**Horizontal diamond-wheel face grinder**

**Who needs it**
- Shops that make seal and valve plates grind one flat face at a time on hard, non-magnetic discs.
- Their large surface grinders are slow to set up for such small work.

**The work**
- Solid round plates, 70 mm across and 10 to 18 mm thick, loaded by hand.
- The whole face is ground, flat within 0.002 mm.
- Finished thickness can be set in steps of 0.02 mm or finer.

**Grinding**
- Takes the users' diamond cup wheels: 228.6 mm diameter, 127 mm bore, six M8 threads on a 188 mm circle.
- Rim speed 20 to 30 m/s, with at least 0.9 kW at the wheel.
- Wheel force 150 to 300 N over the whole feed.
- Wheel and work part by at least 10 mm for loading.
- The speed at which the work passes the wheel can be set to any value within a range of 1 to 2.5, while running.
- Coolant flow at least 7 l/min, from the machine's own tank of at least 25 litres.

**Site**
- Wet, abrasive shop; one shift a day.
- Floor space 1,450 x 1,050 mm and height 1,500 mm, guard shut.
- At most 600 kg dry.
- Middle of the work 1,000 to 1,300 mm above the floor.
- Available: 480 V three-phase at 60 Hz, 16 A; compressed air; a vacuum line at -0.8 bar whose source has a 24 V pressure switch.
- Plant electricians repair it with ordinary stocked switchgear.

**Safety**
- The guard stays locked until the wheel has stopped, and frees within 5 s of the stop command.
- Guards to ISO 16089, electrics to IEC 60204-1.

**Volume and maker**
- 20 machines a year.
- The maker is a small machine-tool builder with machining, grinding, sheet-metal, welding and paint shops. Foundries, forges, moulders, heat treaters and component dealers supply the rest.

The designer's answer:

**What the grinding asks of the machine**

At 1.1 kW and 25.8 m/s the wheel drags on the work with 1,100 / 25.8 = 43 N. The feed force is several times that, so the frame is sized for stiffness and flat guidance, not strength. Coolant carries grit everywhere, so ways, spindles and drives need covers.

**1. Turn the work against the wheel's rim**

A traversing table would have to carry a 70 mm plate right across a 228.6 mm wheel, about 299 mm of travel, on ways some 250 mm longer. Instead, a work spindle faces the wheel spindle. Its axis lies 90 mm in front of the wheel's, where the 23 mm wide rim passes. Rotation covers the face, and a short cross stroke takes the rim over the work's centre. Both axes are 1,162 mm above the floor.

**2. Hold the plate by vacuum, in a nest**

A magnet can't hold these plates, clamps would cover the ground face, and jaws can bend a thin plate. Vacuum reaches the holder through an 8 mm bore in the work spindle. Bore and grooves open about 700 mm², so 0.08 N/mm² gives about 56 N. A dense 18 mm plate weighs about 10 N. The nest is 70.2 mm wide and 8 mm deep; its rim takes the wheel's drag, and work that has lost its vacuum cocks in the nest instead of tipping out.

**3. Feed by weight, not by position**

A screw feed fixes position, so a high spot meets whatever force the frame can build up. A spring would need a rate below 150 N / 12 mm = 12.5 N/mm to stay in the band. I use weights on a yoke:

- 4.1 kg at 283 mm gives 11.4 N m. The finger pushes the spindle's tail at 55 mm, so the force is 207 N.
- The rods add about 37 N and quill friction takes some back. The design load is 220 N.
- With the quill drawn back 12 mm, the force falls by only about 7 %.
- The weights slide on their rod to trim it.

The wheel spindle runs in an 85 mm quill with 0.03 mm of play. A spiral cam rises 12.5 mm in 270 degrees, or 2.65 mm per radian; 0.5 mm of that is play, and the rest draws the quill back 12 mm. The load, at most 244 N, turns it back with 244 x 0.00265 = 0.65 N m. A sprung friction ring holds about 1 N m (150 N x 0.3 x 23 mm), so the lever stays where it is let go.

A micrometer on the quill meets an anvil cast on the headstock: 0.5 mm pitch over 50 divisions is 0.01 mm each. The whole head moves 10 mm each way on a dovetail to suit the work's thickness.

**4. Sweep the slide from a dry drive**

A crank of 22.5 mm throw at the slide would be simple, but puts reducer and belt above the tray, in the wet. The reducer hangs under the tray instead. A 3.5 mm eccentric works a rocker with effective arms of 33 and 213 mm: 7 x 213 / 33 = 45 mm of stroke. The price is force. An estimated 300 N at the slide becomes 300 x 213 / 33 = 1.9 kN in the rod, so the eccentric has its own 3206 bearing and spares the reducer's shaft.

**5. Change work speed while running**

Stepped pulleys mean stopping and opening a guard. An inverter would take less room, but isn't ordinary stocked switchgear. I use a friction variator: a rubber-tyred wheel of 80 mm radius moves across a disc on an 840 rpm motor, between radii of 27 and 91 mm. With the 50:170 belt this gives 82 to 282 rpm. Notches would hold the speed lever at only nine speeds, so a knob on its end clamps it anywhere: it pulls a pin against a smooth step in the quadrant. An estimated 300 N x 0.15 x 46 mm gives 2.1 N m, or 58 N at the 36 mm crank that shifts the wheel. The same countershaft drives the sweep through 20:1, at 14 to 48 strokes a minute.

The wheel has a 3,450 rpm motor and a 100:160 belt: 2,156 rpm.

**6. An iron frame with hollow walls**

A welded box with the same walls would weigh about 9 % more and damp less. Pedestal and bed are grey iron GJL-300. The pedestal has 8 mm walls and houses both main motors and the electrical enclosure.

**7. Keep hands out and coolant in**

A sheet hood closes on a trough around wheel and chuck. Its lock is spring-held and opens only with power or a key. A timer frees it 3 s after the stop, while the wheel motor's brake stops the wheel in an estimated 1 s. But the brake works through the belt: if either fails, the timer frees the hood over a turning wheel, so a safety standstill relay sensing the wheel spindle must free the lock instead. Still to be worked out are the place of its sensors, beside a spindle that shifts with quill and head, and the way of their lead to the enclosure. The model that follows lacks this relay and the vacuum switch called for below; both hold up its release. Lifting the hood also shuts the coolant valve. The outer belt guards have 4 mm holes.

**How it is made, at 20 a year**

- *Pedestal, bed, headstock, cross base and table:* full-mould iron castings. Each foam pattern is used once, so no pattern tooling has to pay for itself.
- *Most smaller iron parts:* sand castings with 1.5 degrees of draft and 3 mm of machining stock. Gibs and small pulleys are cut from continuously cast stock.
- *Spindles:* stainless 420, turned, with hardened noses; seats and nose are ground in one holding so that they run true together.
- *Quill, dog and cam:* nitrided steel, because they slide under load.
- *Guards, hood, tray and tank:* laser-cut and bent S235, mostly welded and painted.
- *Drive brackets:* welded from laser-cut plate, then bored, so weld distortion doesn't reach the bearings.
- *Most pins, screws and rods:* C45 bar.
- *Bought:* motors, reducer, bearings, belts, wheel, rotary union, valves, pump, guard lock, damper, switchgear and fasteners.

**Order of assembly**

1. Pedestal, welded tray, bed.
2. Drive guard, wheel motor and variator, through the rear opening; then speed lever and trough.
3. Head slide; spindle into quill, quill into headstock, headstock onto the slide; gib, lead screw, yoke.
4. Cross base, then the table with its work head, spring and covers.
5. Wheel and chuck.
6. Reducer and rocker linkage.
7. Remaining pulleys, belts, guards, union and pipes.
8. Hood, enclosure, tank, wiring, door.
9. Align the axes and grind the holder in place.

**Check against the brief**

- Work 70 mm across, 10 to 18 mm thick: met; the setting range covers about 8.5 to 21 mm.
- Flat within 0.002 mm: not shown. The quill's play over some 370 mm of bore can tilt the wheel by 0.03 x 35 / 370 = 0.003 mm over the work's radius, so a closer fit or a side preload must be worked out, then tested.
- Thickness steps: met, 0.01 mm against 0.02.
- Wheel fit: met, a 127 mm spigot with 0.04 mm of play and six M8 clearance holes on a 188 mm circle. Rim speed: met, 25.8 m/s within 20 to 30.
- Power at the wheel: about 1.05 kW after 5 % belt loss, against 0.9; met if seals and bearings take under 0.14 kW, which is to be tested.
- Wheel force: to be tested; about 227 to 244 N over the feed, before quill friction is taken off.
- Parting for loading: met for plates with up to 1 mm still to grind off. It is 12 mm with the micrometer at its zero, and 10 mm of travel forward would leave only 2 mm. So the thimble meets its post 1 mm from zero, which leaves 12 - 1 = 11 mm, or 10 mm over such a plate; coarse setting belongs to the head. Whether users leave more than 1 mm is to be checked.
- Work speed: range met, 82 to 282 rpm or 1 to 3.4 against 2.5, and without steps; the lever clamp's hold against the running tyre is to be tested.
- Whole face ground: met; the 45 mm stroke swings the work's centre between 67.5 and 112.5 mm from the wheel's axis, and the rim reaches from 91 to 114 mm.
- Coolant: tank met, 29 litres against 25; flow estimated at 8.5 l/min, to be tested.
- Size, hood shut: met, about 1,302 x 912 x 1,347 mm with the head wound fully out, against 1,450 x 1,050 x 1,500.
- Mass: met. The design figure is 450 kg dry; a sum of the pieces comes nearer 520 kg, under the 600 allowed.
- Axis height: met, 1,162 mm within 1,000 to 1,300.
- Wet, abrasive shop, one shift a day: covers, wipers and seals are drawn; how long they keep grit out is to be tested.
- Supplies: met; about 3.4 A of 16. Stocked switchgear: met but for the standstill relay, so a spare must go with each machine; the buyer has still to be asked.
- Guard release: within 5 s by the 3 s timer, but "locked until the wheel has stopped" is missed if brake or belt fails. Once the standstill relay replaces the timer, the 5 s depend on the braking time and the relay's own delay, both to be tested.
- ISO 16089 and IEC 60204-1: to be tested.

**Trade-offs I accept, and what stays open**

- The wheel pulley moves with head and quill. At worst it stands 24 mm out of line over 775 mm, 1.8 degrees, which wears the belt. V-belts allow about half a degree; this one could jump off, and the brake's hold with it. Still open: the pulley must run in bearings on the head and drive the spindle by a spline, and the motor must follow the head.
- The wheel can reach the holder: a new one touches with the head 3 mm forward. The head must be set with the quill drawn back. That relies on the operator, so the head needs an adjustable stop, reset as the rim wears; it isn't in the model yet.
- The source's switch stops the machine if the vacuum supply fails, but a shut ball valve shows only on the gauge. A second vacuum switch, between that valve and the chuck, must stop the machine then too. The pipe cross has a plugged port for it; still to be worked out are a lead to the enclosure that follows the sliding work head, and the vacuum at which it trips.
- Whether work slips in its nest at full power is to be tested; if it does, wider grooves must give the vacuum more hold.
- Sweep rate and work speed can't be set separately.
- A new friction tyre means drawing out the countershaft and taking down the enclosure.

design.py (build123d, millimetres) builds the pieces and their assembly, and ends with product, the parts list, where each made piece names the folder of its shop programs. Part 1 of 9:

FILE: design.py
"""Horizontal diamond-wheel face grinder: a weight-fed wheel quill opposite a vacuum chuck on an oscillating slide."""

from functools import cache
from math import acos, atan2, ceil, cos, degrees, hypot, radians, sin, sqrt, tan

from build123d import *


X, Y, Z = Vector(1, 0, 0), Vector(0, 1, 0), Vector(0, 0, 1)
ADD, CUT, KEEP = Mode.ADD, Mode.SUBTRACT, Mode.INTERSECT
EASY, PLAY, TIGHT, SHRUNK = 0.1, 0.04, 0.03, 0.07  # an easy and a close running fit, a press fit and a shrink fit, on the diameter
CLEAR = {3: 3.4, 4: 4.5, 5: 5.5, 6: 6.6, 8: 9, 10: 11, 12: 13.5}  # clearance holes
CENTRE_HOLE = 4
SLIP, SEAT = 0.02, 0.01  # a keyed hub's fit, and a bearing's seat k5, on the diameter
PITCH, FINE = {3: 0.5, 4: 0.7, 5: 0.8, 6: 1, 8: 1.25, 10: 1.5, 12: 1.75, 16: 2}, 1.5  # ISO 261
DOVETAIL, LAND = tan(radians(30)), 1.5  # flanks at 60 degrees, and the height of the flat on their edges
DRAFT, COVE, STOCK, POINT = 1.5, 3, 3, tan(radians(31))  # castings' draft, inside radius and machining stock; a drill of 118 degrees

# Pedestal, from the floor under the wheel axis
PED_X, PED_FRONT, PED_REAR, PED_H, PED_R = 417, -250, 155, 825, 30
PED_WALL, PED_TOP, PED_SOLE, PED_SOLE_W = 8, 12, 12, 65
PED_RIBS, SOLE_BOSS, CABLE_HOLE = (-250, 200), 24, Vector(250, 60)
TOP_WINDOWS = [((-230, 150), (-60, 20)), ((225, 365), (-195, 20))]  # cored under the bed's hollow
LEVELLERS, ANCHORS = [(x, y) for x in (-375, 375) for y in (-208, 119)], [(-380, -48), (380, -48)]
LIFT_X, LIFT_Z, LIFT_HOLE = 225, 794, 32  # two bars of 30 go through both walls under the tray, above the centre of mass
REAR_OPENING_X, REAR_OPENING_Z, REAR_OPENING_CORNER = 335, (85, 720), 157
DOOR_X, DOOR_Z, DOOR_T, DOOR_LAP, DOOR_OPEN = (-85, 324), (30, 217), 2, 10, 188.5
DOOR_HINGE, DOOR_PIN_D = Vector(DOOR_X[1], PED_FRONT - 6, DOOR_Z[0]), 4.8
LATCH, LATCH_BUSH_L, LATCH_WASHER = Vector(-55, PED_FRONT - DOOR_T, 157), 9.3, (8.4, 15, 1.2)
PEDAL_HOLE, CONDUIT_HOLE = Vector(-112, PED_FRONT, 153), Vector(-330, PED_FRONT, 627)
PLUG, EARTH_STUD = Vector(338, PED_FRONT, 365), Vector(-239, PED_FRONT, 578)
NAME_PLATE, NAME_PLATE_SIZE = Vector(-322, PED_FRONT, 564), (92, 38)
NUMBER_PLATE, NUMBER_PLATE_SIZE = Vector(-322, PED_FRONT, 527), (42, 20)

# Tray and bed, from the tray's floor
TRAY_T, RIM_T = 3, 2
TRAY = Vector(0, 0, PED_H + TRAY_T)
TRAY_X, TRAY_Y, TRAY_R = (-425, 442), (-357, 435), 70
RIM_LOW, RIM_HIGH, RIM_RAMP = 16, 44, (165, 225)
CHAIN_TUBE, STANDPIPE, DRAIN = Vector(-199, -123), Vector(-185, 235), Vector(47, 266)
ROD_COLLAR, ROD_COLLAR_SIZE = Vector(356, 300), (60, 50)
BED_X, BED_Y, PIER_END, PIER_H, SADDLE_H = (-402, PED_X), (-110, 150), -25, 195, 134
COLUMN_X, COLUMN_FRONT, COLUMN_H = 170, -252, 212
BED_WALL, BED_TOP, BED_FLANGE = 10, 20, 18
BED_BOLTS = [(-340, -83), (-340, 120), (-40, -83), (-40, 120), (290, -225), (370, 120)]
BED_RIBS, COLUMN_RIB, BED_EYES = (-210, 65), -90, [(-210, 0, PIER_H), (290, -50, COLUMN_H)]
BED_RIB_DEPTHS, HAND_HOLE = (45, 60), ((-75, 50), (50, 160))  # the hole behind the lower belt guard lets a spanner onto the swivel's bolts
ROLLER = Vector(-230, BED_Y[0], 105)
BED_GLAND = Vector(151, -75, SADDLE_H)

# Wheel head, from the wheel axis
AXIS_Z = 1162
HEAD = Vector(0, 0, AXIS_Z)
HEAD_HALF, HEAD_X, HEAD_R, HEAD_FOOT = 108, (-412, -24), 51, 100
SEAT_Z, WAY_FLOOR, WAY_Z, FLANGE_Z = TRAY.Z + PIER_H - AXIS_Z, -111, -87, -67
HEAD_SLIDE_X, TONGUE_HALF, GIB_T, GIB_Z, HEAD_TRAVEL = (BED_X[0], -40), 60, 10, -100, 10
TONGUE_Z, SLIDE_RELIEF, WAY_OIL = WAY_FLOOR + 1, ((-300, -120), (-85, 85), 12), Vector(-140, 76, -77)
SWIVEL_BOLTS, SWIVEL_HOLE, SOLE_RECESS = [(x, y) for x in (-330, -90) for y in (-42, 42)], 14.5, 5
LOCKS, LOCK_TURN = ((-359, -21), (-63, -90)), 45  # x, and the angle of the handle
HANDLE_D, LOCK_HEAD, LOCK_HANDLE_L = 8, (2, 15), 58  # the head from the slide's front
HEAD_GIB_SCREWS, GIB_SEAT_Y, HEAD_STOP_X = (-390, -100), -74, -200
SWIVEL_X, SWIVEL_PEG_Y, PIVOT_X = -374, 72, -62  # pegs and pivot
SWIVEL_PEGS, PEG_DEPTH = [(SWIVEL_X, -SWIVEL_PEG_Y), (SWIVEL_X, SWIVEL_PEG_Y)], 22
NUT_L, NUT_PIN = 30, Vector(HEAD_SLIDE_X[0] + 15, 10, WAY_FLOOR)
LEAD_Z, LEAD_D, LEAD_PITCH, CRANK_X, CRANK_ARM = -125, 12, 1.5, -562, 47
BRACKET_SCREWS, BRACKET_DOWELS, BRACKET_T = [(-39, -99), (39, -99)], [(-16, -103), (16, -103)], 12
HEAD_GAP, COVER_X, COVER_T = (-304, -124), (-314, -110), 1.5
COVER_PLAY, COVER_SCREW_X, OIL_WAYS = 0.3, -190, [Vector(x, 63, 10) for x in (-45, -100)]
QUILL_D, QUILL_BORE, QUILL_X, QUILL_FLAT, FEED = 85, 58, (-404, 4), 41, 12
QUILL_KEY_X, QUILL_KEY_D, KEYWAY_FLOOR, QUILL_TRAVEL = -344, 7, 38, FEED + 2
WIPER, NOSE_SEAL, TAIL_SEAL = (QUILL_D, 95, 7), (45, 60, 7), (40, 52, 7)
NOSE_THREAD, TAIL_THREAD, TAIL_PITCH, OIL_GROOVE = 75, 65, 1, (QUILL_D + 3, 4)
NOSE_BEARINGS, TAIL_BEARING, THRUST_BEARING, FLOAT = (-66, -29), -396, -484, 0.5  # left faces, and the room that a tail bearing has to float
B7207, B6206, B3003, B6001 = (35, 72, 17), (30, 62, 16), (17, 35, 14), (12, 28, 8)
TAPER_X, TAPER_D, TAPER_L, TAPER = 8, 35, 35, 1 / 5
WHEEL_D, WHEEL_BORE, WHEEL_PLATE_X, WHEEL_X, WHEEL_T, WHEEL_RIM_T, WHEEL_CIRCLE = 228.6, 127, 28, 41, 22, 5, 188
WHEEL_BELT_X, WHEEL_PULLEY, MOTOR_PULLEY, PULLEY_WEB = -437, 160, 100, 30
CUP_X, TAIL_END, SPINDLE_X = -489, -548, (-503, 60)
SPINDLE_D, TAIL_SPACER_L = 33, TAIL_BEARING - WHEEL_BELT_X - 10  # a spacer on each side of the tail bearing gives its ring a full face
HEAD_CUPS, QUILL_CUP_X, FRONT_OILER = (-361, -66), -261, Vector(-88, -WAY_OIL.Y, -9)
REAR_OILER = Vector(WAY_OIL.X, HEAD_HALF, WAY_OIL.Z)
ANVIL_Z, THIMBLE, TICKS = (58, 81), (21, 54), 50  # the thimble's diameter, and where it starts; it meets its post at the end of the travel
POST_X, POST_Z, ANVIL_X, MICROMETER_PITCH, MICROMETER_TRAVEL, INDICATOR_X = -145, 71, -107, 0.5, 1, -193
CAM, CAM_BOSS, HAND_LEVER_AT, HAND_LEVER_LEAN = Vector(-256, 0, -69), (-117, -13), 141, 42
CAM_R, CAM_HALF, CAM_PLAY, CAM_RAMP, CAM_DWELL, CAM_TURN = 24, 10, 0.5, 270, 20, 280  # three quarters of a turn draw the quill back onto the cam's dwell
BRAKE_RING, BRAKE_SEAT, BRAKE_SPRING = (38, 54, 3), 2, (21, 31)  # they hold the cam with 1 N m, and the weights turn it with 0.7 at most
FEED_FLANGE, STOP_GROOVE = BRAKE_RING[2] - BRAKE_SEAT - CAM_BOSS[0], 4  # the groove's width and depth
DOG_FLATS, DOG_END, SPIGOT_D, SPIGOT_L = 12, 79, 14, 11  # dog and stop post are pressed into the quill
DOG_X = CAM.X - CAM_R + FEED - DOG_FLATS / 2
HAND_LEVER_LINE, HAND_LEVER_BEND, HAND_LEVER_PIN = [(8, 0, 0), (68, 0, 0), (68, 0, 44)], 12, 15
YOKE, YOKE_D, YOKE_Y, YOKE_RISE = Vector(-515, 0, -73), 36, (-133, 174), 11.2
ROD_D, FRONT_ROD_Y, REAR_ROD_Y, FRONT_ROD_L, REAR_ROD_L = 18, -120, 155, 317, 335
WEIGHT_D, FEED_WEIGHT_AT, FEED_WEIGHT_L, TRIM_WEIGHT_L = 86, 241, 62, 32
YOKE_HALF, YOKE_RECESS, FINGER_HALF, FINGER_FLOOR = 58, (46, 2), 18, -31
FINGER_SCREW, FINGER_CROWN, FINGER_GAP = Vector(-23, 0, 14), (CUP_X - YOKE.X - 20, 55, 20), (30, 71.5)  # the crown's centre and radius; the gap's diameter and height
CHAIN_AT, CHAIN_PITCH = 309, 12.7
CHAIN_HANG = [5] * 14 + [3] * 4 + [4] * 3 + [14, 26, 40, 56, 70, 80, 88, 90, 90]  # each link, from plumb
GUARD_TAB = (-398, -77)

# Hood and trough, from the wheel axis
HOOD_X, HOOD_Y, HOOD_T, HOOD_TOP, HOOD_R = (-12, 140), (-240, 291), 2, 177, 135
SEAM_Z, TROUGH_Z, TROUGH_R = -79, TRAY.Z + SADDLE_H - AXIS_Z, 70
HOOD_LINE = [(HOOD_Y[1], SEAM_Z), (HOOD_Y[1], HOOD_TOP, HOOD_R), (HOOD_Y[0], HOOD_TOP, HOOD_R), (HOOD_Y[0], SEAM_Z)]
TROUGH_LINE = [(HOOD_Y[0], SEAM_Z), (HOOD_Y[0], TROUGH_Z, TROUGH_R), (HOOD_Y[1], TROUGH_Z, 4), (HOOD_Y[1], SEAM_Z)]
TROUGH_SCREWS = [(x, y) for x in (20, 110) for y in (-60, 60)]
HINGE, KNUCKLE_D, KNUCKLE_L, LEAF_W, HOOD_OPEN = Vector(70, HOOD_Y[1] + 7, -84), 14, 18, 40, 102.5
BALANCE, BALANCE_ROD_D, BALANCE_ROD_L, BALANCE_AT, BALANCE_L = Vector(50, HOOD_Y[1], -23), 12, 212, 92, 88
RIB_W, RIB_T = 35, 8  # across the rear walls, behind the knuckles and under the balance rod
LID_X, LID_Y, LID_SCREWS = (HOOD_X[0], 100), (-46, 100), [(44, -35), (44, 89)]
SHUTTER_Y, SHUTTER_Z, SHUTTER_EAR_Z = (-203, -95), (41, 153), 116
GRIP = Vector(64, HOOD_Y[0], -52)
VALVE, VALVE_TAB_Z, TAB_T, VALVE_LIFT = Vector(-36, 240, -127), -76, 3, 3
HINGE_PIN_D, HINGE_BORE, HINGE_PIN_BEND, HINGE_END = 6.35, 6.4, 10, LEAF_W / 2 + KNUCKLE_L  # quarter-inch rod
HINGE_PIN_LINE = [(HINGE_END + 4, 0, 0), (-HINGE_END - 12, 0, 0), (-HINGE_END - 12, 0, -32)]
NOZZLE_LINE = [(18, 0, 0), (96, 0, 0), (96, -267, 0), (87, -292, 0)]  # its tip aims into the wheel's cup, above the work
NOZZLE_RISE, NOZZLE_BEND, NOZZLE_D, NOZZLE_BORE = 32.5, 30, 10, 8.4  # the bore meters 8.5 l/min, which turns the tank over in 3.5 minutes
DRIP_CUP_LINE = [(0, 13), (31, 13, 18), (44, 0)]  # its inside
SWITCH, SWITCH_T, SWITCH_Y, SWITCH_H = Vector(HOOD_X[1], -197, -89), 15, (-20, 55), 75  # the guard lock, from the mouth of its slot, near the hood's opening edge
SWITCH_SCREWS, SWITCH_PORT = [(-5, -60), (40, -60)], Vector(SWITCH_T / 2, SWITCH_Y[1], -38)
INTERLOCK_T, INTERLOCK_SCREWS, BLADE_W, BLADE_DEPTH = 3, [(-12, 32), (12, 32)], 14, 22  # the tongue on the hood, from the switch
DAMPER_PINS = [Vector(HOOD_X[1], 74, -130), Vector(HOOD_X[1], 241, -60)]  # on the trough and on the hood
DAMPER_D, DAMPER_ROD_D, DAMPER_L, DAMPER_STROKE, DAMPER_EYE, DAMPER_SEAT = 15, 6, 150, 100, (8, 14, 8), 5
DAMPER_KEEPER = DAMPER_SEAT + DAMPER_EYE[2] + 2 * EASY + 1.5  # the cross pin that keeps an eye on

# Belt guards
GUARD_T, BEAD_D, MESH_D, MESH_PITCH, MESH_MARGIN = 1.5, 12, 4, 9, 15
BEAD_IN, GUARD_BEND = GUARD_T + BEAD_D / 2, 2 * GUARD_T
TOP_GUARD_X, TOP_GUARD_BOTTOM, TOP_GUARD_OPENING = (-468, -416), -142, 53
TOP_GUARD_BACK, TOP_GUARD_CREST = 52, (42, 75)  # the back is perforated above this; half the width and the height of its plain middle
WHEEL_MOTOR, BRAKE_L = Vector(-407, -68, 390), 55  # the shaft's shoulder, and what the brake adds under the fan cowl
LOW_GUARD = Vector(-PED_X - 1, WHEEL_MOTOR.Y, WHEEL_MOTOR.Z)
LOW_GUARD_DEPTH, LOW_GUARD_H = 64, 614
LOW_GUARD_LINE = [(0, 0, 98), (70, 740, 86)]
LOW_GUARD_FEET = (60, 391)
COVER_DEPTH, SKIRT_DEPTH, SKIRT_TOP, BACK_PLATE_R = 71, 41, -96, 162
GUARD_LINE = [(0, -3, 126), (-66, -726, 20), (-11, -726, 20)]
GUARD_STUDS = [(-17, -155), (-45, -723)]
SKIRT_FEET = (-420, -660)
BULGE_Z, BULGE_RISE = (-497, -312), 22
RIVET_D, RIVET_HOLE, LUG_W, LUG_ENDS = 3, 3.2, 9, (11, 27)  # a lug's ends, from its rivet
TOP_RIVETS, LOW_RIVETS = (-40, 0, 20, 38), (537, 601)  # their heights on both flanks
COVER_RIVETS, COVER_RIVET_X = ((-112, -206, -289), (-526, -705)), (21, 7)  # above and below the idler
BULGE_RIVETS, BRIDGE_RIVETS, TAB_SCREWS = [(u, x) for u in (-86, 86) for x in (21, 52)], [(-40, 48), (40, 48)], [(-10, 26), (10, 26)]

# Work head, from the work axis over the middle of the slide
WORK = Vector(290, -90, AXIS_Z)
GUARD = Vector(459, WORK.Y, AXIS_Z)
BED_STUD = Vector(PED_X, GUARD.Y, AXIS_Z - TRAY.Z) + (0, *GUARD_STUDS[0])
STUD_L = GUARD.X + COVER_DEPTH - GUARD_T - PED_X
SLIDE_HALF, BASE_Y, TABLE_Y, CROSS_TRAVEL = 114, (-210, 280), (-181, 230), 25
BASE_Z, CROSS_WAY_Z, CROSS_TOP_Z, TABLE_Z, CROSS_HALF = TRAY.Z + COLUMN_H - AXIS_Z, -102, -77, -49, 70
BASE_SCREWS = [(x, y) for x in (-45, 45) for y in (-115, 185)]
CROSS_GIB_SCREWS, CROSS_GIB_Z, CROSS_GIB_SEAT = (-140, -30, 80, 190), -90, 84
CROSS_ROOF, CROSS_OIL_X, FLANK_OIL_X, CROSS_OIL_Y = CROSS_TOP_Z + 1, 100, 81, 100  # an oiler for each flat way and each flank
CROSS_OILERS = [Vector(x, CROSS_OIL_Y, TABLE_Z) for x in (-CROSS_OIL_X, -FLANK_OIL_X, FLANK_OIL_X, CROSS_OIL_X)]
WAY_WIPER_T, WAY_WIPER_SCREW, REAR_COVER_END = 4, (94, -91), BASE_Y[1] + CROSS_TRAVEL
SHIELD_X, SHIELD_HALF, SHIELD_Z, SHIELD_SCREWS = 162.5, 78, (-82, -58, 36), [(-50, -74), (50, -74)]
SPRING_Z, LUG_Y, BARREL_END, END_PLATE_T, END_BOSS_H = -103, -70, -319, 13, 46
END_PLATE_SCREWS = [(x, z) for x in (-51, 51) for z in (-88, -114)]
WORK_HEAD_HALF, WORK_HEAD_T, HOUSING_R, HOUSINGS = 52, 14, 47, ((-112, -72), (72, 112))
WORK_FOOT_HALF, WORK_HEAD_SCREWS = 84, [(x, y) for x in (-98, -33, 33, 98) for y in (-75, 75)]
SPLASH_ANGLE = Vector(-SLIDE_HALF, -135, TABLE_Z)
SPLASH_T, SPLASH_SCREWS = 3, [(y, -90) for y in (-170, -40, 90, 215)]
WAY_COVER_SCREWS, WAY_COVER_Z = [(x, -59) for x in (-96, -32, 32, 96)], CROSS_TOP_Z + 4
LUG_NUT_FLATS, LUG_NUT_TURN, LUG_HANDLE_Z, LUG_HANDLE_DEPTH = 27, 48, 23, 6
PLATE_BRACKETS, PLATE_BRACKET_Z, PAD_X = (-134, 134), -112, 119
CHUCK_D, CHUCK_X, CHUCK_T, CHUCK_CIRCLE = 165, -196, 13, 126
HOLDER_T, HOLDER_FLANGE = 23, 5  # a new wheel meets the holder with the head 3 forward, a worn one at 8
WORK_BEARINGS, WORK_TAIL_BEARING, CAP_CIRCLE = (-108, -91), 91 - FLOAT, 83
WORK_CUPS, WORK_CUP_Z, OIL_CHANNEL, OIL_SLOT = (-100, 100), HOUSING_R - 2.5, 4, 1.5
HOLDER_CIRCLE, CHUCK_RING, NEST_D, NEST_DEPTH, VACUUM_GROOVES = 47, 56, 70.2, 8, (14, 31)  # the holder for work of 70
WORK_BELT_X, WORK_PULLEY, SMALL_PULLEY = 503, 170, 50
WORK_END, UNION_X, PIPE_X, CROSS_Z, CROSS_TURN, BALL_VALVE_Z = 245, 270, 336, -71, -12, -148
G14, G14_PITCH = 13.16, 1.337  # G1/4

# Drives, from the floor
MOTOR_HINGE, MOTOR_STUD_Y, MOTOR_STUD_L = Vector(-266, -212, 296), 115, 380
MOTOR_SWING, STUD_SLOT, SADDLE = (-10, 7), (14, -10, 15), (24, 30, 9)  # the swing takes up 25 of the belt's centres and gives 15; the slot's width and ends; the saddle's diameter, length and height
MOTOR_FEET = [(x, y) for x in (50, 150) for y in (-62.5, 62.5)]  # IEC 80, from the shaft's shoulder
HINGE_BOLTS, MOTOR_LUGS, MOTOR_LUG_R, MOTOR_WASHER = (-24, 24), (37, 62), 16, (8.4, 16, 1.6)
COUNTER = Vector(0, -126, 586)  # the countershaft over the friction disc's middle
COUNTER_X, FRICTION_R, DISC_D, CHEEK_X, SHELF_Z = (-78, 538), 80, 200, -42, -125
LEVER, LEVER_LEAN, LEVER_SWING, LEVER_MARK = Vector(236, PED_FRONT, 510), 32, 64, 8
LEVER_Y, LEVER_L, QUADRANT_Y, QUADRANT_R, QUADRANT_FOOT = -85, 203, -98, (42, 64), -22
CLAMP_PIN_R, CLAMP_SEAT, CLAMP_TURN = QUADRANT_R[0] + 2, 19, 90  # the knob's seat, from the middle of the lever's ball, and the turn that frees the lever
SPEED_CRANK, FORK_Y, FEATHER_X, FEATHER_L = 36, -214, 75, 110
FRAME_T, SHELF_T, CHEEK_T, ROD_LUG_X = 10, 20, 15, 300
DISC_Z = 0.5 - FRICTION_R  # the sprung shelf presses the disc into the tyre
DISC_BORE, DISC_HUB, DISC_SCREW_Z, PULLER_CIRCLE = 19, 46, -19, 30  # H7, for the shaft 19 j6 of a motor IEC 80
FRAME_Y = PED_FRONT + PED_WALL + FRAME_T - COUNTER.Y
SHELF_HINGE, SHELF_TONGUE, SHELF_SEAT = Vector(0, FRAME_Y + 14, SHELF_Z + SHELF_T / 2), (-52, 22), 12
DISC_STUD, DISC_STUD_L, DISC_SPRING_L = Vector(CHEEK_X + CHEEK_T / 2, 115, -24), 190, 50  # its nuts set the tyre's load, 190 N, or take it off
FORK_GROOVE, FORK_T, FORK_BUSH, SLEEVE_D = (22, 32.4), 10, (14, 18, 15), 25
SHIFT_RING, FORK_EYE_T = (38, 46, FORK_T), 8  # only the ring's faces touch the friction wheel; its bore stands 1 clear
FRICTION_X = 59 + SPEED_CRANK * sin(radians(LEVER_LEAN))
FORK_SLOT = LEVER.X + SPEED_CRANK * sin(radians(LEVER_LEAN)) - FRICTION_X
SLEEVE_X = FORK_GROOVE[0] + 0.2, FORK_SLOT + 16
FORK_RANGE = [SPEED_CRANK * (sin(radians(a)) - sin(radians(LEVER_LEAN))) for a in (-LEVER_SWING, LEVER_SWING)]
SPEED_PLATE_X, SPEED_PLATE_Z, SPEED_PLATE_T = (-195, 125), (-50, 92), 6
SPEED_PLATE_SCREWS = [(x, z) for x in (-183, -35, 113) for z in (-40, 82)]
QUADRANT_SCREWS, QUADRANT_T, DRUM_H, SOCKET = [(-56, -2), (56, -2)], 8, 72, (58, 83)
IDLER_PIVOT, IDLER, IDLER_D = Vector(PED_X, -204, 659), Vector(WORK_BELT_X, -128, 752), 50
IDLER_REACH = IDLER.Y - IDLER_PIVOT.Y, IDLER.Z - IDLER_PIVOT.Z
IDLER_BOSS, IDLER_KNEE, IDLER_THROAT = 37, (24, 84, 12), (50, 58, -20)  # the arm is cranked inside the guard
IDLER_ANCHOR, IDLER_SPRING_X, IDLER_HOOK_D, ROLLER_STUD_D = Vector(PED_X, -66, 635), PED_X + 12, 7, 12 - 2 * PLAY  # 55 N of spring give 130 N a strand
STROKE_BELT_X, REDUCER_RATIO, REDUCER_L, THROW = 170, 20, 112, 3.5
STROKE = Vector(311, 290, 712)  # the reducer's output face
ROCKER, ROCKER_TOP, ROCKER_ARM = Vector(255, 272, 915), Vector(0, 0, 213), Vector(101, 35, 32)
ROCKER_PINS, BIG_BUSH, PIN_BUSH, EAR_BUSH = (0, 62), (24, 28, 15), (12, 16, 15), (25, 30, 20)
ROCKER_PIN_D, ROD_PIN_D, B3206, ECCENTRIC_HOUSING_D, CHEEK_RELIEF, REDUCER_SEAT = 8, 11, (30, 62, 23.8), 76, 41.5, 6.8
ROCKER_HALF, CLEVIS_HALF, EAR_X, EYE_HALF, EYE_FLATS = 19, 22, (-39.2, 19.2), 7.7, (18, 14)  # an eye has 0.2 of play each side
JOURNAL_HALF = (BIG_BUSH[2] + EASY) / 2  # the eccentric alone guides the stroke rod sideways
LINK_POST = Vector(ROCKER.X, 100, 1138)
ROCKER_PAD_X, ROCKER_PAD_Y, ROCKER_PAD_T = (141, 323), (152, 299), 25
ROCKER_BOLTS = [(x, y) for x in (153, 308) for y in (185, 287)]
STROKE_BOLTS, STROKE_SHELF_T, STROKE_FOOT_T = [(x, 775) for x in (165, 280)], 15, 12
STROKE_GUARD_X, STROKE_GUARD_SCREWS = (ROCKER_PAD_X[0] - GUARD_T, STROKE.X - REDUCER_L), [(y, PED_H - STROKE_SHELF_T / 2) for y in (210, 265)]
STROKE_GUARD_R, STROKE_GUARD_ROOF, SHAFT_SLOT, REDUCER_CIRCLE = 32 + GUARD_T, 38 + GUARD_T, 22, 52  # floor, ends and roof from the pulleys' axes
STROKE_ROOF_SPAN, STROKE_END_H, STROKE_TAB = (-26, 304), 90, (15, 17)  # along and over the belt; half the tab's width, and its lower edge
SCREEN_X, SCREEN_Z, SCREEN_BOLTS = (120, 365), (375, 748), [Vector(x, PED_REAR, z) for x, z in ((131, 736), (352, 395), (352, 555))]
DRIVE_GUARD_X, DRIVE_GUARD_Z, MOTOR_SLOT = (-112, 400), 449, 130

# Coolant tank, tool box and button box
TANK, TANK_L, TANK_W, TANK_H, TANK_T = Vector(-425, 335, 0), 400, 300, 280, 1.5  # it holds 29 l at a level of 250, clear of the enclosure's door
TANK_BEND, LID_SKIRT = 2 * TANK_T, 15
TANK_BOSSES, PUMP, PUMP_OUTLET, PUMP_DEPTH = [(-300, 45), (-365, 110), (-365, 240)], Vector(-320, 270, TANK_H), -72, 220
WEIR, WEIR_H, STRAINER_ROWS = Vector(-385, TANK.Y), 150, 8
INTAKE, RETURN, DRAIN_FALL, RETURN_FALL, HOSE_BEND = Vector(-430, 405), Vector(-430, 305), (745, 700), (735, 560), 84  # where the hoses enter the tank, and the heights of their bends
HANGER_AT, HANGER_T = 0.4, 3  # along the drain hose's run under the tray
PUMP_SCREWS = [(x, y) for x in (-42, 42) for y in (-42, 42)]
HATCH_X, HATCH_HOLE, HOSE_END, BAG_X, BAG_W, BAG_H = -35, 25, 240, (-170, 30), 130, 230  # the hatch from the tank's middle, the bag from the intake
TOOL_BOX, TOOL_BOX_SIZE = Vector(344, 260, 0), (306, 150, 72)
TOOL_BOX_BOSSES = [(235, 35), (325, 35)]
BOX, BOX_SIZE, BOX_TILT, BOX_LID = Vector(-PED_X - 81, -272, 695), (162, 220, 88), 11, 8
BOX_SCREWS = [(x, y) for x in (-76, 0, 76) for y in (-105, 0, 105) if x or y]
BOX_BOLTS = [(0, -68), (80, -68)]
BOX_PORT_Z, ELBOW_TURN, BOX_EARTH = -30, -12, Vector(-50, -88, -77)
BUTTON_COLUMNS, BUTTON_ROWS, BUTTON_HOLE = (-28.5, 28.5), (45, -2, -49), 30.5
BUTTONS = [(x, y) for y in BUTTON_ROWS for x in BUTTON_COLUMNS]
BLOCK_BACK, BLOCK_PITCH = -48, 8  # an operator's contact block and its terminals

# Enclosure and switchgear, from the middle of the mounting plate's face: seen from behind, u runs right, v up and w out
PANEL, PLATE_U, PLATE_V, PLATE_T = Vector(-35, 49, 450), 138, 238, 2
ENCLOSURE_U, ENCLOSURE_V, ENCLOSURE_W, ENCLOSURE_T, ENCLOSURE_LIP, LID_W = 150, 250, (-14, 106), 1.5, 8, 108
PANEL_SCREWS = [(u, v) for u in (9 - PLATE_U, PLATE_U - 9) for v in (9 - PLATE_V, PLATE_V - 9)]
LID_HINGE, LID_HINGES, LID_KNUCKLE, LID_OPEN = Vector(-ENCLOSURE_U - 2, 0, LID_W + 5), (-190, 190), (8, 8, 18), 98.9  # the knuckle's diameter, its length on the door, and over all
LID_LATCH = Vector(ENCLOSURE_U - 28, 0, LID_W + ENCLOSURE_T)
PILLARS = [Vector(u, ENCLOSURE_V, w) for u in (-105, 105) for w in (11, 76)]
RAIL_W, RAIL_H, RAIL_FOOT, END_STOP_W = 35, 7.5, 27, 6  # top-hat rail EN 60715
ROW_U, FUSE_ROW, STARTER_ROW, RELAY_ROW = (-132, 22), 153, 15, -169
DUCT_W, DUCT_H, DUCT_T, DUCT_PITCH, DUCT_FINGER, BRANCH_W = 25, 60, 1.5, 10, 6, 12
DUCT_ROWS, DUCT_L, TRUNK_U = (220, 86, -114, -224), 144, 35
ENTRY_W = 35  # the height at which wires enter the terminals
ISOLATOR_W, ISOLATOR_H, ISOLATOR_PITCH = 36, 68, 11
ISOLATOR_AXIS, ISOLATOR_SHAFT = 42, 8  # it is worked from its side, through the pedestal's right wall
FUSE_W, FUSE_H, TIMER_W = 18, 81, 36
CONTACTOR_W, CONTACTOR_H, BREAKER_H, CONTACTOR_PITCH, HOOK_W = 45, 58, 89, 8.6, 27
STRIP_U, STRIP_V, TERMINAL_W, TERMINAL_L = 86, (-82, 238), 6, 44
TERMINAL_SETS = {"hood": (DUCT_ROWS[0], 4), "pump": (184, 4), "work": (148, 4), "box": (DUCT_ROWS[1], 11), "wheel": (29, 4), "earth": (-36, 12)}  # v, and ways
ENCLOSURE_STUD, STRAP_STUD, LID_STUD = Vector(ENCLOSURE_U, -95, ENTRY_W), Vector(-ENCLOSURE_U, 110, 90), Vector(-105, 205, LID_W + ENCLOSURE_T)
VACUUM_SOCKET, SOCKET_BACK = Vector(-ENCLOSURE_U, DUCT_ROWS[-1], ENTRY_W), -12
PORT_THREADS = {"hood": 16, "pump": 20, "work": 20, "box": 25, "wheel": 20, "earth": 16}  # in the side wall, each facing its terminals
TRANSFORMER, TRANSFORMER_SCREWS, TRANSFORMER_FACE = Vector(98, -165), [(u, v) for u in (-24, 24) for v in (-33, 33)], -36
INLET, INLET_SCREWS, INLET_BACK, INLET_FLANGE = Vector(-ENCLOSURE_U, RELAY_ROW, 46), [(x, y) for x in (-30, 30) for y in (-30, 30)], -24, 5
WALL_TIES, ROOF_TIES = [Vector(ENCLOSURE_T - ENCLOSURE_U, v, 78) for v in (-50, 50)], [Vector(u, ENCLOSURE_V, ENTRY_W + 8) for u in (100, 20, -60)]

# Terminal boxes, conduits and glands
TERMINAL_BOX, TERMINAL_BOX_H, TERMINAL_PORT = 40, 33, Vector(0, -40, 17)  # half its width; from its floor
TERMINAL_STUDS = [Vector(x, 6, 10) for x in (-22.5, -7.5, 7.5, 22.5)]  # U1, V1, W1 and earth
TERMINAL_LID_SCREWS = [(x, y) for x in (-34, 34) for y in (-34, 34)]
CONDUIT, BOX_CONDUIT = (20, 14, 20), (24, 18, 25)  # outside, bore, and the thread of its fittings
FITTING_SEAT, FITTING_END, ELBOW_DROP, ELBOW_SEAT, ELBOW_END, ELBOW_R = 8, 22, 24, 28, 40, 16
GLAND_L, CABLE_D, TIE_MOUNT_H = 25, 5, 4.5
TOOTHED = (6.4, 11, 0.7)  # washer DIN 6798 A, which bites through the paint to earth what it lies on


# ---------------------------------------------------------------- sketches and features


def facing(point, way):
    """The plane at point that looks along way; its y is up unless way is upright."""
    way = Vector(way).normalized()
    return Plane(Vector(point), X if abs(way.Z) > 0.999 else Z.cross(way), way)


def at(point, way=Z, turn=0):
    """The place of a piece whose z runs along way, turned about it."""
    return facing(point, way).location * Rot(0, 0, turn)


def polar(r, angle):
    return r * cos(radians(angle)), r * sin(radians(angle))


def ring_of(circle, count, start=0):
    return [polar(circle / 2, start + 360 * k / count) for k in range(count)]


def spaced(count, pitch):
    return [(k - (count - 1) / 2) * pitch for k in range(count)]


def closed(arcs):
    """The wire through (start, middle, end) arcs, or single points, with straight lines between."""
    edges = []
    for arc, following in zip(arcs, arcs[1:] + arcs[:1]):
        if len(arc) == 3:
            edges.append(Edge.make_three_point_arc(*arc))
        if (arc[-1] - following[0]).length > 1e-6:
            edges.append(Edge.make_line(arc[-1], following[0]))
    return Wire(edges)


def corner(before, point, after, r):
    if not r:
        return (point,)
    a, b = (before - point).normalized(), (after - point).normalized()
    half = radians(a.get_angle(b)) / 2
    return point + a * (r / tan(half)), point + (a + b).normalized() * (r / sin(half) - r), point + b * (r / tan(half))


def outline(corners):
    """A face from corners (u, v) or (u, v, radius)."""
    points = [Vector(*c[:2]) for c in corners]
    return Face(closed([corner(points[k - 1], points[k], points[(k + 1) % len(points)], sum(c[2:])) for k, c in enumerate(corners)]))


def rect(u, v, r=0):
    return outline([(u[0], v[0], r), (u[1], v[0], r), (u[1], v[1], r), (u[0], v[1], r)])


def disc(d, u=0, v=0):
    return Face(Wire.make_circle(d / 2, Plane((u, v, 0))))


def hexagon(flats):
    return outline(ring_of(flats / cos(radians(30)), 6))


def arc_slot(r, start, end, width):
    """A slot with round ends, from one angle anticlockwise to the other."""
    def point(off, angle):
        return Vector(*polar(r + off * width / 2, angle))

    def tip(angle, way):
        return point(0, angle) + Vector(*polar(width / 2, angle + 90 * way))

    middle = (start + end) / 2
    return Face(closed([
        (point(1, start), point(1, middle), point(1, end)), (point(1, end), tip(end, 1), point(-1, end)),
        (point(-1, end), point(-1, middle), point(-1, start)), (point(-1, start), tip(start, -1), point(1, start)),
    ]))


def both(size):
    return -size, size


def tangent(a, b):
    """The angle of the outward normal of the line from circle a to circle b, going anticlockwise."""
    return degrees(atan2(b[1] - a[1], b[0] - a[0]) - acos((a[2] - b[2]) / hypot(b[0] - a[0], b[1] - a[1])))


def around(circles, inset=0):
    """The face that a taut band round circles (u, v, radius) encloses; they are listed anticlockwise, and one of negative radius presses from outside."""
    arcs = []
    for k, c in enumerate(circles):
        start = tangent(circles[k - 1], c)
        wrap = (tangent(c, circles[(k + 1) % len(circles)]) - start) % (-360 if c[2] < 0 else 360)
        arcs.append([Vector(*c[:2]) + Vector(*polar(c[2] - inset, start + wrap * f)) for f in ((0, 0.5, 1) if c[2] else (0,))])
    return Face(closed(arcs))


def on_flank(a, b, v, inset=0):
    """The point (u, v) at height v on the line from circle a to circle b, and the angle of its normal."""
    angle = tangent(a, b)
    return a[0] + (a[2] - inset - (v - a[1]) * sin(radians(angle))) / cos(radians(angle)), v, angle


def strip(corners, t):
    """The section of a bent sheet of thickness t that lies to the left of the line through corners."""
    points = [Vector(*c[:2]) for c in corners]
    ways = [(b - a).normalized() for a, b in zip(points, points[1:])]
    other = []
    for c, point, a, b in zip(corners, points, ways[:1] + ways, ways + ways[-1:]):
        moved = point + Z.cross(a + b) * (t / (1 + a.dot(b)))
        other.append((moved.X, moved.Y, *(r - t if a.cross(b).Z > 0 else r + t for r in c[2:])))
    return outline([*corners, *reversed(other)])


def prism(faces, axis, span, mode=ADD):
    """Extrudes along X (u, v = y, z), Y (x, z) or Z (x, y) over span."""
    plane = Plane.YZ if axis.X else Plane.XZ if axis.Y else Plane.XY
    faces = faces if isinstance(faces, list) else [faces]
    extrude([Pos(axis * span[0]) * (plane * f) for f in faces], span[1] - span[0], dir=axis, mode=mode)


def block(x, y, z, mode=ADD, r=0):
    prism(rect(x, y, r), Z, z, mode)


def boss(d, points, way, length, mode=ADD):
    points = points if isinstance(points, list) else [points]
    extrude([facing(p, way) * disc(d) for p in points], length, dir=way, mode=mode)


def holes(d, points, way, depth):
    boss(d, points, way, depth, CUT)


def tap_drill(d, pitch=None):
    return round(d - (pitch or PITCH[d]), 1)


def drilled(d, points, way, depth):
    """Blind holes, with the drill's point beyond depth."""
    points = points if isinstance(points, list) else [points]
    holes(d, points, way, depth)
    add([Solid.make_cone(d / 2, 0, d / 2 * POINT, facing(Vector(p) + way * depth, way)) for p in points], mode=CUT)


def tapped(d, points, way, length, pitch=None):
    """Blind threads, drilled three pitches deeper."""
    drilled(tap_drill(d, pitch), points, way, length + 3 * (pitch or PITCH[d]))
    holes(d, points, way, length)


def sunk_holes(d, points, way, depth):
    """Clearance holes for ISO 10642 screws."""
    holes(CLEAR[d], points, way, depth)
    add([Solid.make_cone(1.12 * d, d / 2, 0.62 * d, facing(p, way)) for p in points], mode=CUT)


def cast_boss(d, points, way, height):
    """Bosses that spread at 45 degrees toward the wall that they stand on."""
    points = points if isinstance(points, list) else [points]
    add([Solid.make_cone(d / 2 + height, d / 2, height, facing(p, way)) for p in points])


def drafted(face, plane, depth, edge=0, mode=ADD, sides=(1, -1)):
    """Extrudes from a casting's parting plane with draft, and rounds the far edges."""
    halves = []
    for side in sides:
        way = plane.z_dir * side
        half = extrude(plane * face, depth, dir=way, mode=Mode.PRIVATE).solid()
        half = half.draft([f for f in half.faces() if abs(f.normal_at().dot(way)) < 0.5], Plane(plane.origin, z_dir=way), DRAFT)
        halves.append(half.fillet(edge, half.faces().sort_by(Axis(plane.origin, way))[-1].edges()) if edge else half)
    add(halves[0].fuse(*halves[1:]) if halves[1:] else halves[0], mode=mode)


def blend(r=COVE):
    """Fillets the inside corners where the last feature meets the casting."""
    fillet(edges(Select.NEW), r)


def rib_section(middle, root, depth, t=8, r=6):
    """A rib that hangs from a ceiling at root, with its fillets."""
    return outline([(middle + side * u, v, radius) for side in (-1, 1) for u, v, radius in ((t / 2 + r, root + 1, 0), (t / 2 + r, root, 0), (t / 2, root, r), (t / 2, root - depth, 3))[::-side]])


def lathe(profile, mode=ADD, place=Location()):
    """Revolves corners (r, z) or (r, z, radius) about the z of place."""
    revolve(place * (Plane.XZ * outline(profile)), Axis(place), mode=mode)


def threaded(d, end, pitch=None):
    """A step of turned or bored that is a thread."""
    return d, end, pitch or PITCH[d]


def stepped(start, steps, edge, side):
    """Corners (r, z) along diameters outside (side 1) or inside (-1), with their edges broken; a thread has a lead, and a relief at its shoulder."""
    lands = []
    for k, (d, end, *pitch) in enumerate(steps):
        walls = [0 <= j < len(steps) and side * (steps[j][0] - d) > -0.1 for j in (k - 1, k + 1)]
        if pitch and any(walls):
            width, root = max(ceil(4 * pitch[0]) / 2, 1.5), d - 1.6 * pitch[0] if side > 0 else d + 0.6
            parts = [(root, start, start + width, 0), (d, start + width, end, pitch[0])] if walls[0] else [(d, start, end - width, pitch[0]), (root, end - width, end, 0)]
        else:
            parts = [(d, start, end, sum(pitch))]
        lands, start = lands + parts, end
    corners = []
    for k, (d, low, high, pitch) in enumerate(lands):
        for j, z, way in ((k - 1, low, 1), (k + 1, high, -1)):
            free = not 0 <= j < len(lands)
            drop = d if free else side * (d - lands[j][0]) / 2
            size = 0.75 * pitch if pitch and side > 0 and drop > pitch else edge if free else min(edge, 0.5) * (drop > 0.9 and not pitch)
            corners += [(d / 2 - side * size, z), (d / 2, z + way * size)][::way] if size else [(d / 2, z)]
    return corners


def turned(start, *steps, bore=0, edge=0.5, place=Location()):
    """Diameters along z: from start, each step is (diameter, where it ends); edge is the chamfer at both ends."""
    end = steps[-1][1]
    inside = stepped(start, [(bore, end)], min(edge, 0.5), -1) if bore else [(0, start), (0, end)]
    lathe(stepped(start, steps, edge, 1) + inside[::-1], place=place)


def bored(start, *steps, edge=0.5, place=Location()):
    """A stepped bore right through, along z, with lead-ins."""
    lathe([(0, start), *stepped(start, steps, edge, -1), (0, steps[-1][1])], CUT, place)


def bent(d, points, r, bore=0):
    """Rod or tube through points, with bends of radius r, or of a list of radii."""
    points = [Vector(p) for p in points]
    radii = r if isinstance(r, list) else [r] * (len(points) - 2)
    arcs = [(points[0],), *(corner(*points[k:k + 3], radius) for k, radius in enumerate(radii)), (points[-1],)]
    edges = [Edge.make_line(a[-1], b[0]) for a, b in zip(arcs, arcs[1:])] + [Edge.make_three_point_arc(*a) for a in arcs[1:-1]]
    section = Face(disc(d).outer_wire(), [disc(bore).outer_wire()] if bore else [])
    sweep(facing(points[0], points[1] - points[0]) * section, Wire(edges))


def key_size(d):
    """DIN 6885: width, height, depth in the shaft and depth in the hub."""
    return next(size for most, size in ((17, (5, 5, 3, 2.3)), (22, (6, 6, 3.5, 2.8)), (30, (8, 7, 4, 3.3)), (38, (10, 8, 5, 3.3))) if d <= most)


def key_seat(d, middle, length):
    width, _, deep, _ = key_size(d)
    prism(rect(both(width / 2), (middle - length / 2, middle + length / 2), width / 2), Y, (d / 2 - deep, d), CUT)


def keyed_bore(d, span):
    width, _, _, deep = key_size(d)
    prism(disc(d), Z, span, CUT)
    block(both(width / 2), (0, d / 2 + deep), span, CUT)


def flats(across, span):
    prism([rect(both(60), (side * across / 2, side * 60)) for side in (-1, 1)], Z, span, CUT)


def ring_groove(bore, z, way):
    """A groove in the face at z for an O-ring of 2 section."""
    lathe([(bore / 2, z), (bore / 2 + 2.8, z), (bore / 2 + 2.8, z + 1.5 * way), (bore / 2, z + 1.5 * way)], CUT)


def spz_groove(pitch_d):
    """An SPZ groove about z = 0."""
    r, floor = pitch_d / 2 + 2, 4.85 - 11 * tan(radians(19 if pitch_d > 80 else 17))
    lathe([(r + 1, -4.85), (r, -4.85), (r - 11, -floor), (r - 11, floor), (r, 4.85), (r + 1, 4.85)], CUT)

def perforated(face, circles, open_at, margin=MESH_MARGIN):
    """The face with staggered holes, within the margin of the outline round circles and where open_at(u, v)."""
    box, rise = face.bounding_box(), MESH_PITCH * sqrt(3) / 2
    normals = [polar(1, a) for a in (*range(0, 360, 6), *(tangent(circles[k - 1], c) for k, c in enumerate(circles)))]
    limits = [(nu, nv, max(u * nu + v * nv + r for u, v, r in circles) - margin) for nu, nv in normals]
    grid = [((i + j % 2 / 2) * MESH_PITCH, j * rise) for j in range(int(box.min.Y / rise), int(box.max.Y / rise) + 1) for i in range(int(box.min.X / MESH_PITCH), int(box.max.X / MESH_PITCH) + 1)]
    places = [(u, v) for u, v in grid if open_at(u, v) and all(u * nu + v * nv < most for nu, nv, most in limits)]
    return Face(face.outer_wire(), [*face.inner_wires(), *(Wire.make_circle(MESH_D / 2, Plane((u, v, 0), z_dir=-Z)) for u, v in places)])


def guard_rim(circles, span, lugs=()):
    prism(around(circles) - around(circles, GUARD_T), X, span)
    for seat in lugs:
        holes(RIVET_HOLE, seat.origin + seat.z_dir, -seat.z_dir, 2 * GUARD_T + 2)


def lug_seats(flanks, x, heights, way):
    """Rivets' places on the outside of a rim's flanks; their lugs' long ends point this way."""
    spots = [on_flank(*pair, v) for pair in flanks for v in heights]
    return [Plane((x, u, v), way, (0, *polar(1, angle))) for u, v, angle in spots]


def bead_line(circles, x, gap):
    """The middle of the rod that rounds a guard's edge; it ends at the face gap."""
    face = around(circles, BEAD_IN)
    return Plane.YZ.offset(x) * Wire([edge for edge in (face - gap).edges() if face.outer_wire().distance_to(edge @ 0.5) < 0.01])


def guard_bead(path):
    with BuildPart() as p:
        sweep(Plane(path @ 0, X, path % 0) * disc(BEAD_D), path)
    return p.part


# ---------------------------------------------------------------- pedestal, tray and bed


def low_guard_feet():
    """Where the feet meet the lower guard's rim: point and outward way."""
    spots = [on_flank(*pair, v) for pair in (LOW_GUARD_LINE, LOW_GUARD_LINE[::-1]) for v in LOW_GUARD_FEET]
    return [(Vector(-PED_X, LOW_GUARD.Y + u, LOW_GUARD.Z + v), Vector(0, *polar(1, angle))) for u, v, angle in spots]


def skirt_feet():
    """Where the feet meet the inside of the right guard's skirt: point and inward way."""
    spots = [on_flank(*pair, v, GUARD_T) for pair in (GUARD_LINE[:2], GUARD_LINE[::-2]) for v in SKIRT_FEET]
    return [(Vector(PED_X, GUARD.Y + u, GUARD.Z + v), Vector(0, *polar(-1, angle))) for u, v, angle in spots]


def drive_guard_feet():
    """The places of the feet: two under the top, one on the right wall and one on the rear wall."""
    walls = [Plane((PED_X - PED_WALL, -100, DRIVE_GUARD_Z), -Z, -X), Plane((372, PED_REAR - PED_WALL, DRIVE_GUARD_Z), -Z, -Y)]
    return [Plane((DRIVE_GUARD_X[0], y, PED_H - PED_TOP), -X, -Z) for y in (-200, -85)] + walls


def plate_screws(size):
    return [(side * (size[0] / 2 - 5), 0) for side in (-1, 1)]


BOX_PLACE, PANEL_PLACE = Pos(BOX) * Rot(90 - BOX_TILT, 0, 0), at(PANEL, Y)
FOOT_HOLE = 16
PLATE_SCREWS = [centre + X * u for centre, size in ((NAME_PLATE, NAME_PLATE_SIZE), (NUMBER_PLATE, NUMBER_PLATE_SIZE)) for u, _ in plate_screws(size)]
DOOR_EYES = [Vector(DOOR_HINGE.X, DOOR_HINGE.Y, z) for z in (DOOR_Z[0] - 3, DOOR_Z[1] + 3.5)]


def in_box(x, y, z):
    return (BOX_PLACE * Pos(x, y, z)).position


def on_panel(*point):
    return (PANEL_PLACE * Pos(*point)).position


PILLAR_SCREWS = [on_panel(u, PED_H - PANEL.Z, w) for u, _, w in PILLARS]
ISOLATOR_HANDLE = on_panel(PANEL.X - PED_X, FUSE_ROW, ISOLATOR_AXIS)


def pedestal_threads():
    """Threads through the walls that have a boss behind them: size, places and way."""
    return (
        (6, [point + way * FOOT_HOLE for point, way in low_guard_feet()] + [in_box(BOX_SIZE[0] / 2, *b) for b in BOX_BOLTS], X),
        (6, [point + way * FOOT_HOLE for point, way in skirt_feet()], -X),
        (10, [IDLER_PIVOT, Vector(PED_X, GUARD.Y, GUARD.Z) + (0, *GUARD_STUDS[1]), *(COUNTER + (PED_X, 0, z) for z in both(45))], -X),
        (8, [Vector(x, PED_REAR, z) for x, z in STROKE_BOLTS], -Y),
        (8, [IDLER_ANCHOR], -X),
    )


def pedestal_casting():
    def plan(inset, r):
        return rect(both(PED_X - inset), (PED_FRONT + inset, PED_REAR - inset), r)

    wide, (sill, lintel), cut = REAR_OPENING_X, REAR_OPENING_Z, REAR_OPENING_CORNER
    ceiling, swung = PED_H - PED_TOP, [MOTOR_HINGE + (WHEEL_MOTOR - MOTOR_HINGE).rotate(Axis.X, angle) for angle in MOTOR_SWING]
    with BuildPart() as room:
        prism(plan(PED_WALL, PED_R - PED_WALL), Z, (PED_SOLE, ceiling))
        fillet(room.edges().filter_by(Plane.XY), 4)
    with BuildPart() as p:
        prism(plan(0, PED_R), Z, (0, PED_H))
        add(room.part, mode=CUT)
        prism([rib_section(x, ceiling, 45) for x in PED_RIBS], Y, (PED_FRONT + 1, PED_REAR - 1))
        for d, points, way in pedestal_threads():
            cast_boss(2 * d + 2, [point + way * PED_WALL for point in points], way, d + 6 - PED_WALL)
        cast_boss(28, [(x, y, PED_SOLE) for x, y in (*LEVELLERS, (MOTOR_HINGE.X, MOTOR_STUD_Y))], Z, SOLE_BOSS - PED_SOLE)
        prism(plan(PED_SOLE_W, PED_R), Z, (0, SOLE_BOSS), CUT)
        prism([rect(*window, 25) for window in TOP_WINDOWS], Z, (ceiling, PED_H), CUT)
        prism(rect((-375, -275), (672, 772), 4), Y, (PED_FRONT - 2, PED_FRONT))  # pad for the speed chart
        opening = [(wide, sill, 20), (wide, lintel - cut, 40), (wide - cut, lintel, 40)]
        prism(outline(opening + [(-u, v, r) for u, v, r in reversed(opening)]), Y, (PED_REAR - PED_WALL, PED_REAR), CUT)
        prism(rect((0, STROKE_GUARD_X[1] + 6), (lintel - cut, lintel), 6), Y, (PED_REAR - PED_WALL, PED_REAR), CUT)  # for the stroke guard
        holes(40, [(x, PED_REAR, 650) for x in both(345)], -Y, PED_WALL)  # for the shop's cable and hose
        prism(rect((DOOR_X[0] + DOOR_LAP, DOOR_X[1] - DOOR_LAP), (DOOR_Z[0] + DOOR_LAP, DOOR_Z[1] - DOOR_LAP), 10), Y, (PED_FRONT, PED_FRONT + PED_WALL), CUT)
        prism(around([(shaft.Y, shaft.Z, 36) for shaft in swung]), X, (-PED_X, PED_WALL - PED_X), CUT)  # the wheel motor's pulley swings in it
        prism(outline([(68, 608, 5), (108, 608, 5), (108, 545, 5), (94, 545, 5), (94, 572, 5), (68, 572, 5)]), X, (-PED_X, PED_WALL - PED_X), CUT)
    return p.part


def make_pedestal():
    with BuildPart() as p:
        add(pedestal_casting())
        for d, points in (
            (22, PEDAL_HOLE), (24, CONDUIT_HOLE), (30, PLUG), (24, LEVER), (CLEAR[6], EARTH_STUD), (3, PLATE_SCREWS),
            (5, [Vector(eye.X, PED_FRONT, eye.Z) for eye in DOOR_EYES]),
            (CLEAR[6], [LEVER + (x, 0, z) for x, z in SPEED_PLATE_SCREWS]),
            (CLEAR[8], [(MOTOR_HINGE.X + x, PED_FRONT, MOTOR_HINGE.Z) for x in HINGE_BOLTS]),
        ):
            holes(d, points, Y, PED_WALL)
        for d, points, way in pedestal_threads():
            holes(d, points, way, d + 10)
        holes(32, COUNTER + X * PED_X, -X, PED_WALL)
        holes(22, ISOLATOR_HANDLE, -X, PED_WALL)
        holes(LIFT_HOLE, [(x, PED_FRONT, LIFT_Z) for x in both(LIFT_X)], Y, PED_REAR - PED_FRONT)
        holes(CLEAR[8], [(x, PED_REAR, z) for x, z in TANK_BOSSES + TOOL_BOX_BOSSES], -Y, PED_WALL)
        holes(6, SCREEN_BOLTS, -Y, PED_WALL)
        for foot in drive_guard_feet():
            holes(6, foot.origin + foot.x_dir * FOOT_HOLE, -foot.z_dir, PED_TOP)
        holes(CLEAR[12], [(x, y, PED_H) for x, y in BED_BOLTS], -Z, PED_TOP)
        holes(25, CABLE_HOLE + Z * PED_H, -Z, PED_TOP)
        holes(12, (MOTOR_HINGE.X, MOTOR_STUD_Y), Z, SOLE_BOSS)
        holes(16, LEVELLERS, Z, SOLE_BOSS)
        holes(18, ANCHORS, Z, PED_SOLE)
        sunk_holes(6, PILLAR_SCREWS, -Z, PED_TOP)
    return p.part


def make_door():
    with BuildPart() as p:
        block((DOOR_X[0] - LATCH.X, DOOR_X[1] - LATCH.X), (DOOR_Z[0] - LATCH.Z, DOOR_Z[1] - LATCH.Z), (-DOOR_T, 0), r=3)
        holes(12, (0, 0, 0), -Z, DOOR_T)
    return p.part


def make_door_knuckle():
    with BuildPart() as p:
        turned(0, (8, DOOR_Z[1] - DOOR_Z[0]), bore=5, edge=0)
    return p.part


def make_door_pin():
    with BuildPart() as p:
        turned(DOOR_Z[0] - DOOR_Z[1] - 14, (DOOR_PIN_D, 0), (8, 2), edge=0)
        chamfer(p.edges().sort_by(Axis.Z)[0], 0.25)
    return p.part


def make_latch_bush():
    with BuildPart() as p:
        turned(-LATCH_BUSH_L, (18, -DOOR_T), (11.8, 0), bore=8.2, edge=0.3)
    return p.part


def make_latch_spindle():
    with BuildPart() as p:
        turned(-22, threaded(6, -12.5), (8, 0), (11, 15), threaded(6, 24))
        flats(6.2, (-12.5, -10.5))
    return p.part


def make_latch_tongue():
    with BuildPart() as p:
        prism(around([(0, 0, 9), (-26, 0, 7)]) - (disc(8.2) & rect(both(5), both(3.2))), Z, (0, 3))
    return p.part


def data_plate(size):
    with BuildPart() as p:
        block(both(size[0] / 2), both(size[1] / 2), (0, 1), r=3)
        holes(CLEAR[3], plate_screws(size), Z, 1)
    return p.part


def make_name_plate():
    return data_plate(NAME_PLATE_SIZE)


def make_number_plate():
    return data_plate(NUMBER_PLATE_SIZE)


def make_inspection_plug():
    with BuildPart() as p:
        turned(-PED_WALL - 2, threaded(30, 0, FINE), (36, 3))
        block(both(20), both(1.25), (1, 3), CUT)
    return p.part


def make_tray():
    width, depth = ROD_COLLAR_SIZE
    with BuildPart() as p:
        block((TRAY_X[0] + RIM_T, TRAY_X[1] - RIM_T), (TRAY_Y[0] + RIM_T, TRAY_Y[1] - RIM_T), (-TRAY_T, 0), r=TRAY_R - RIM_T)
        for d, points in ((16, CHAIN_TUBE), (18, STANDPIPE), (32, [DRAIN, CABLE_HOLE]), (CLEAR[12], BED_BOLTS), (CLEAR[8], ROCKER_BOLTS)):
            holes(d, points, -Z, TRAY_T)
        prism(Pos(ROD_COLLAR) * rect(both(width / 2 - 3), both(depth / 2 - 3), 3), Z, (-TRAY_T, 0), CUT)
    return p.part
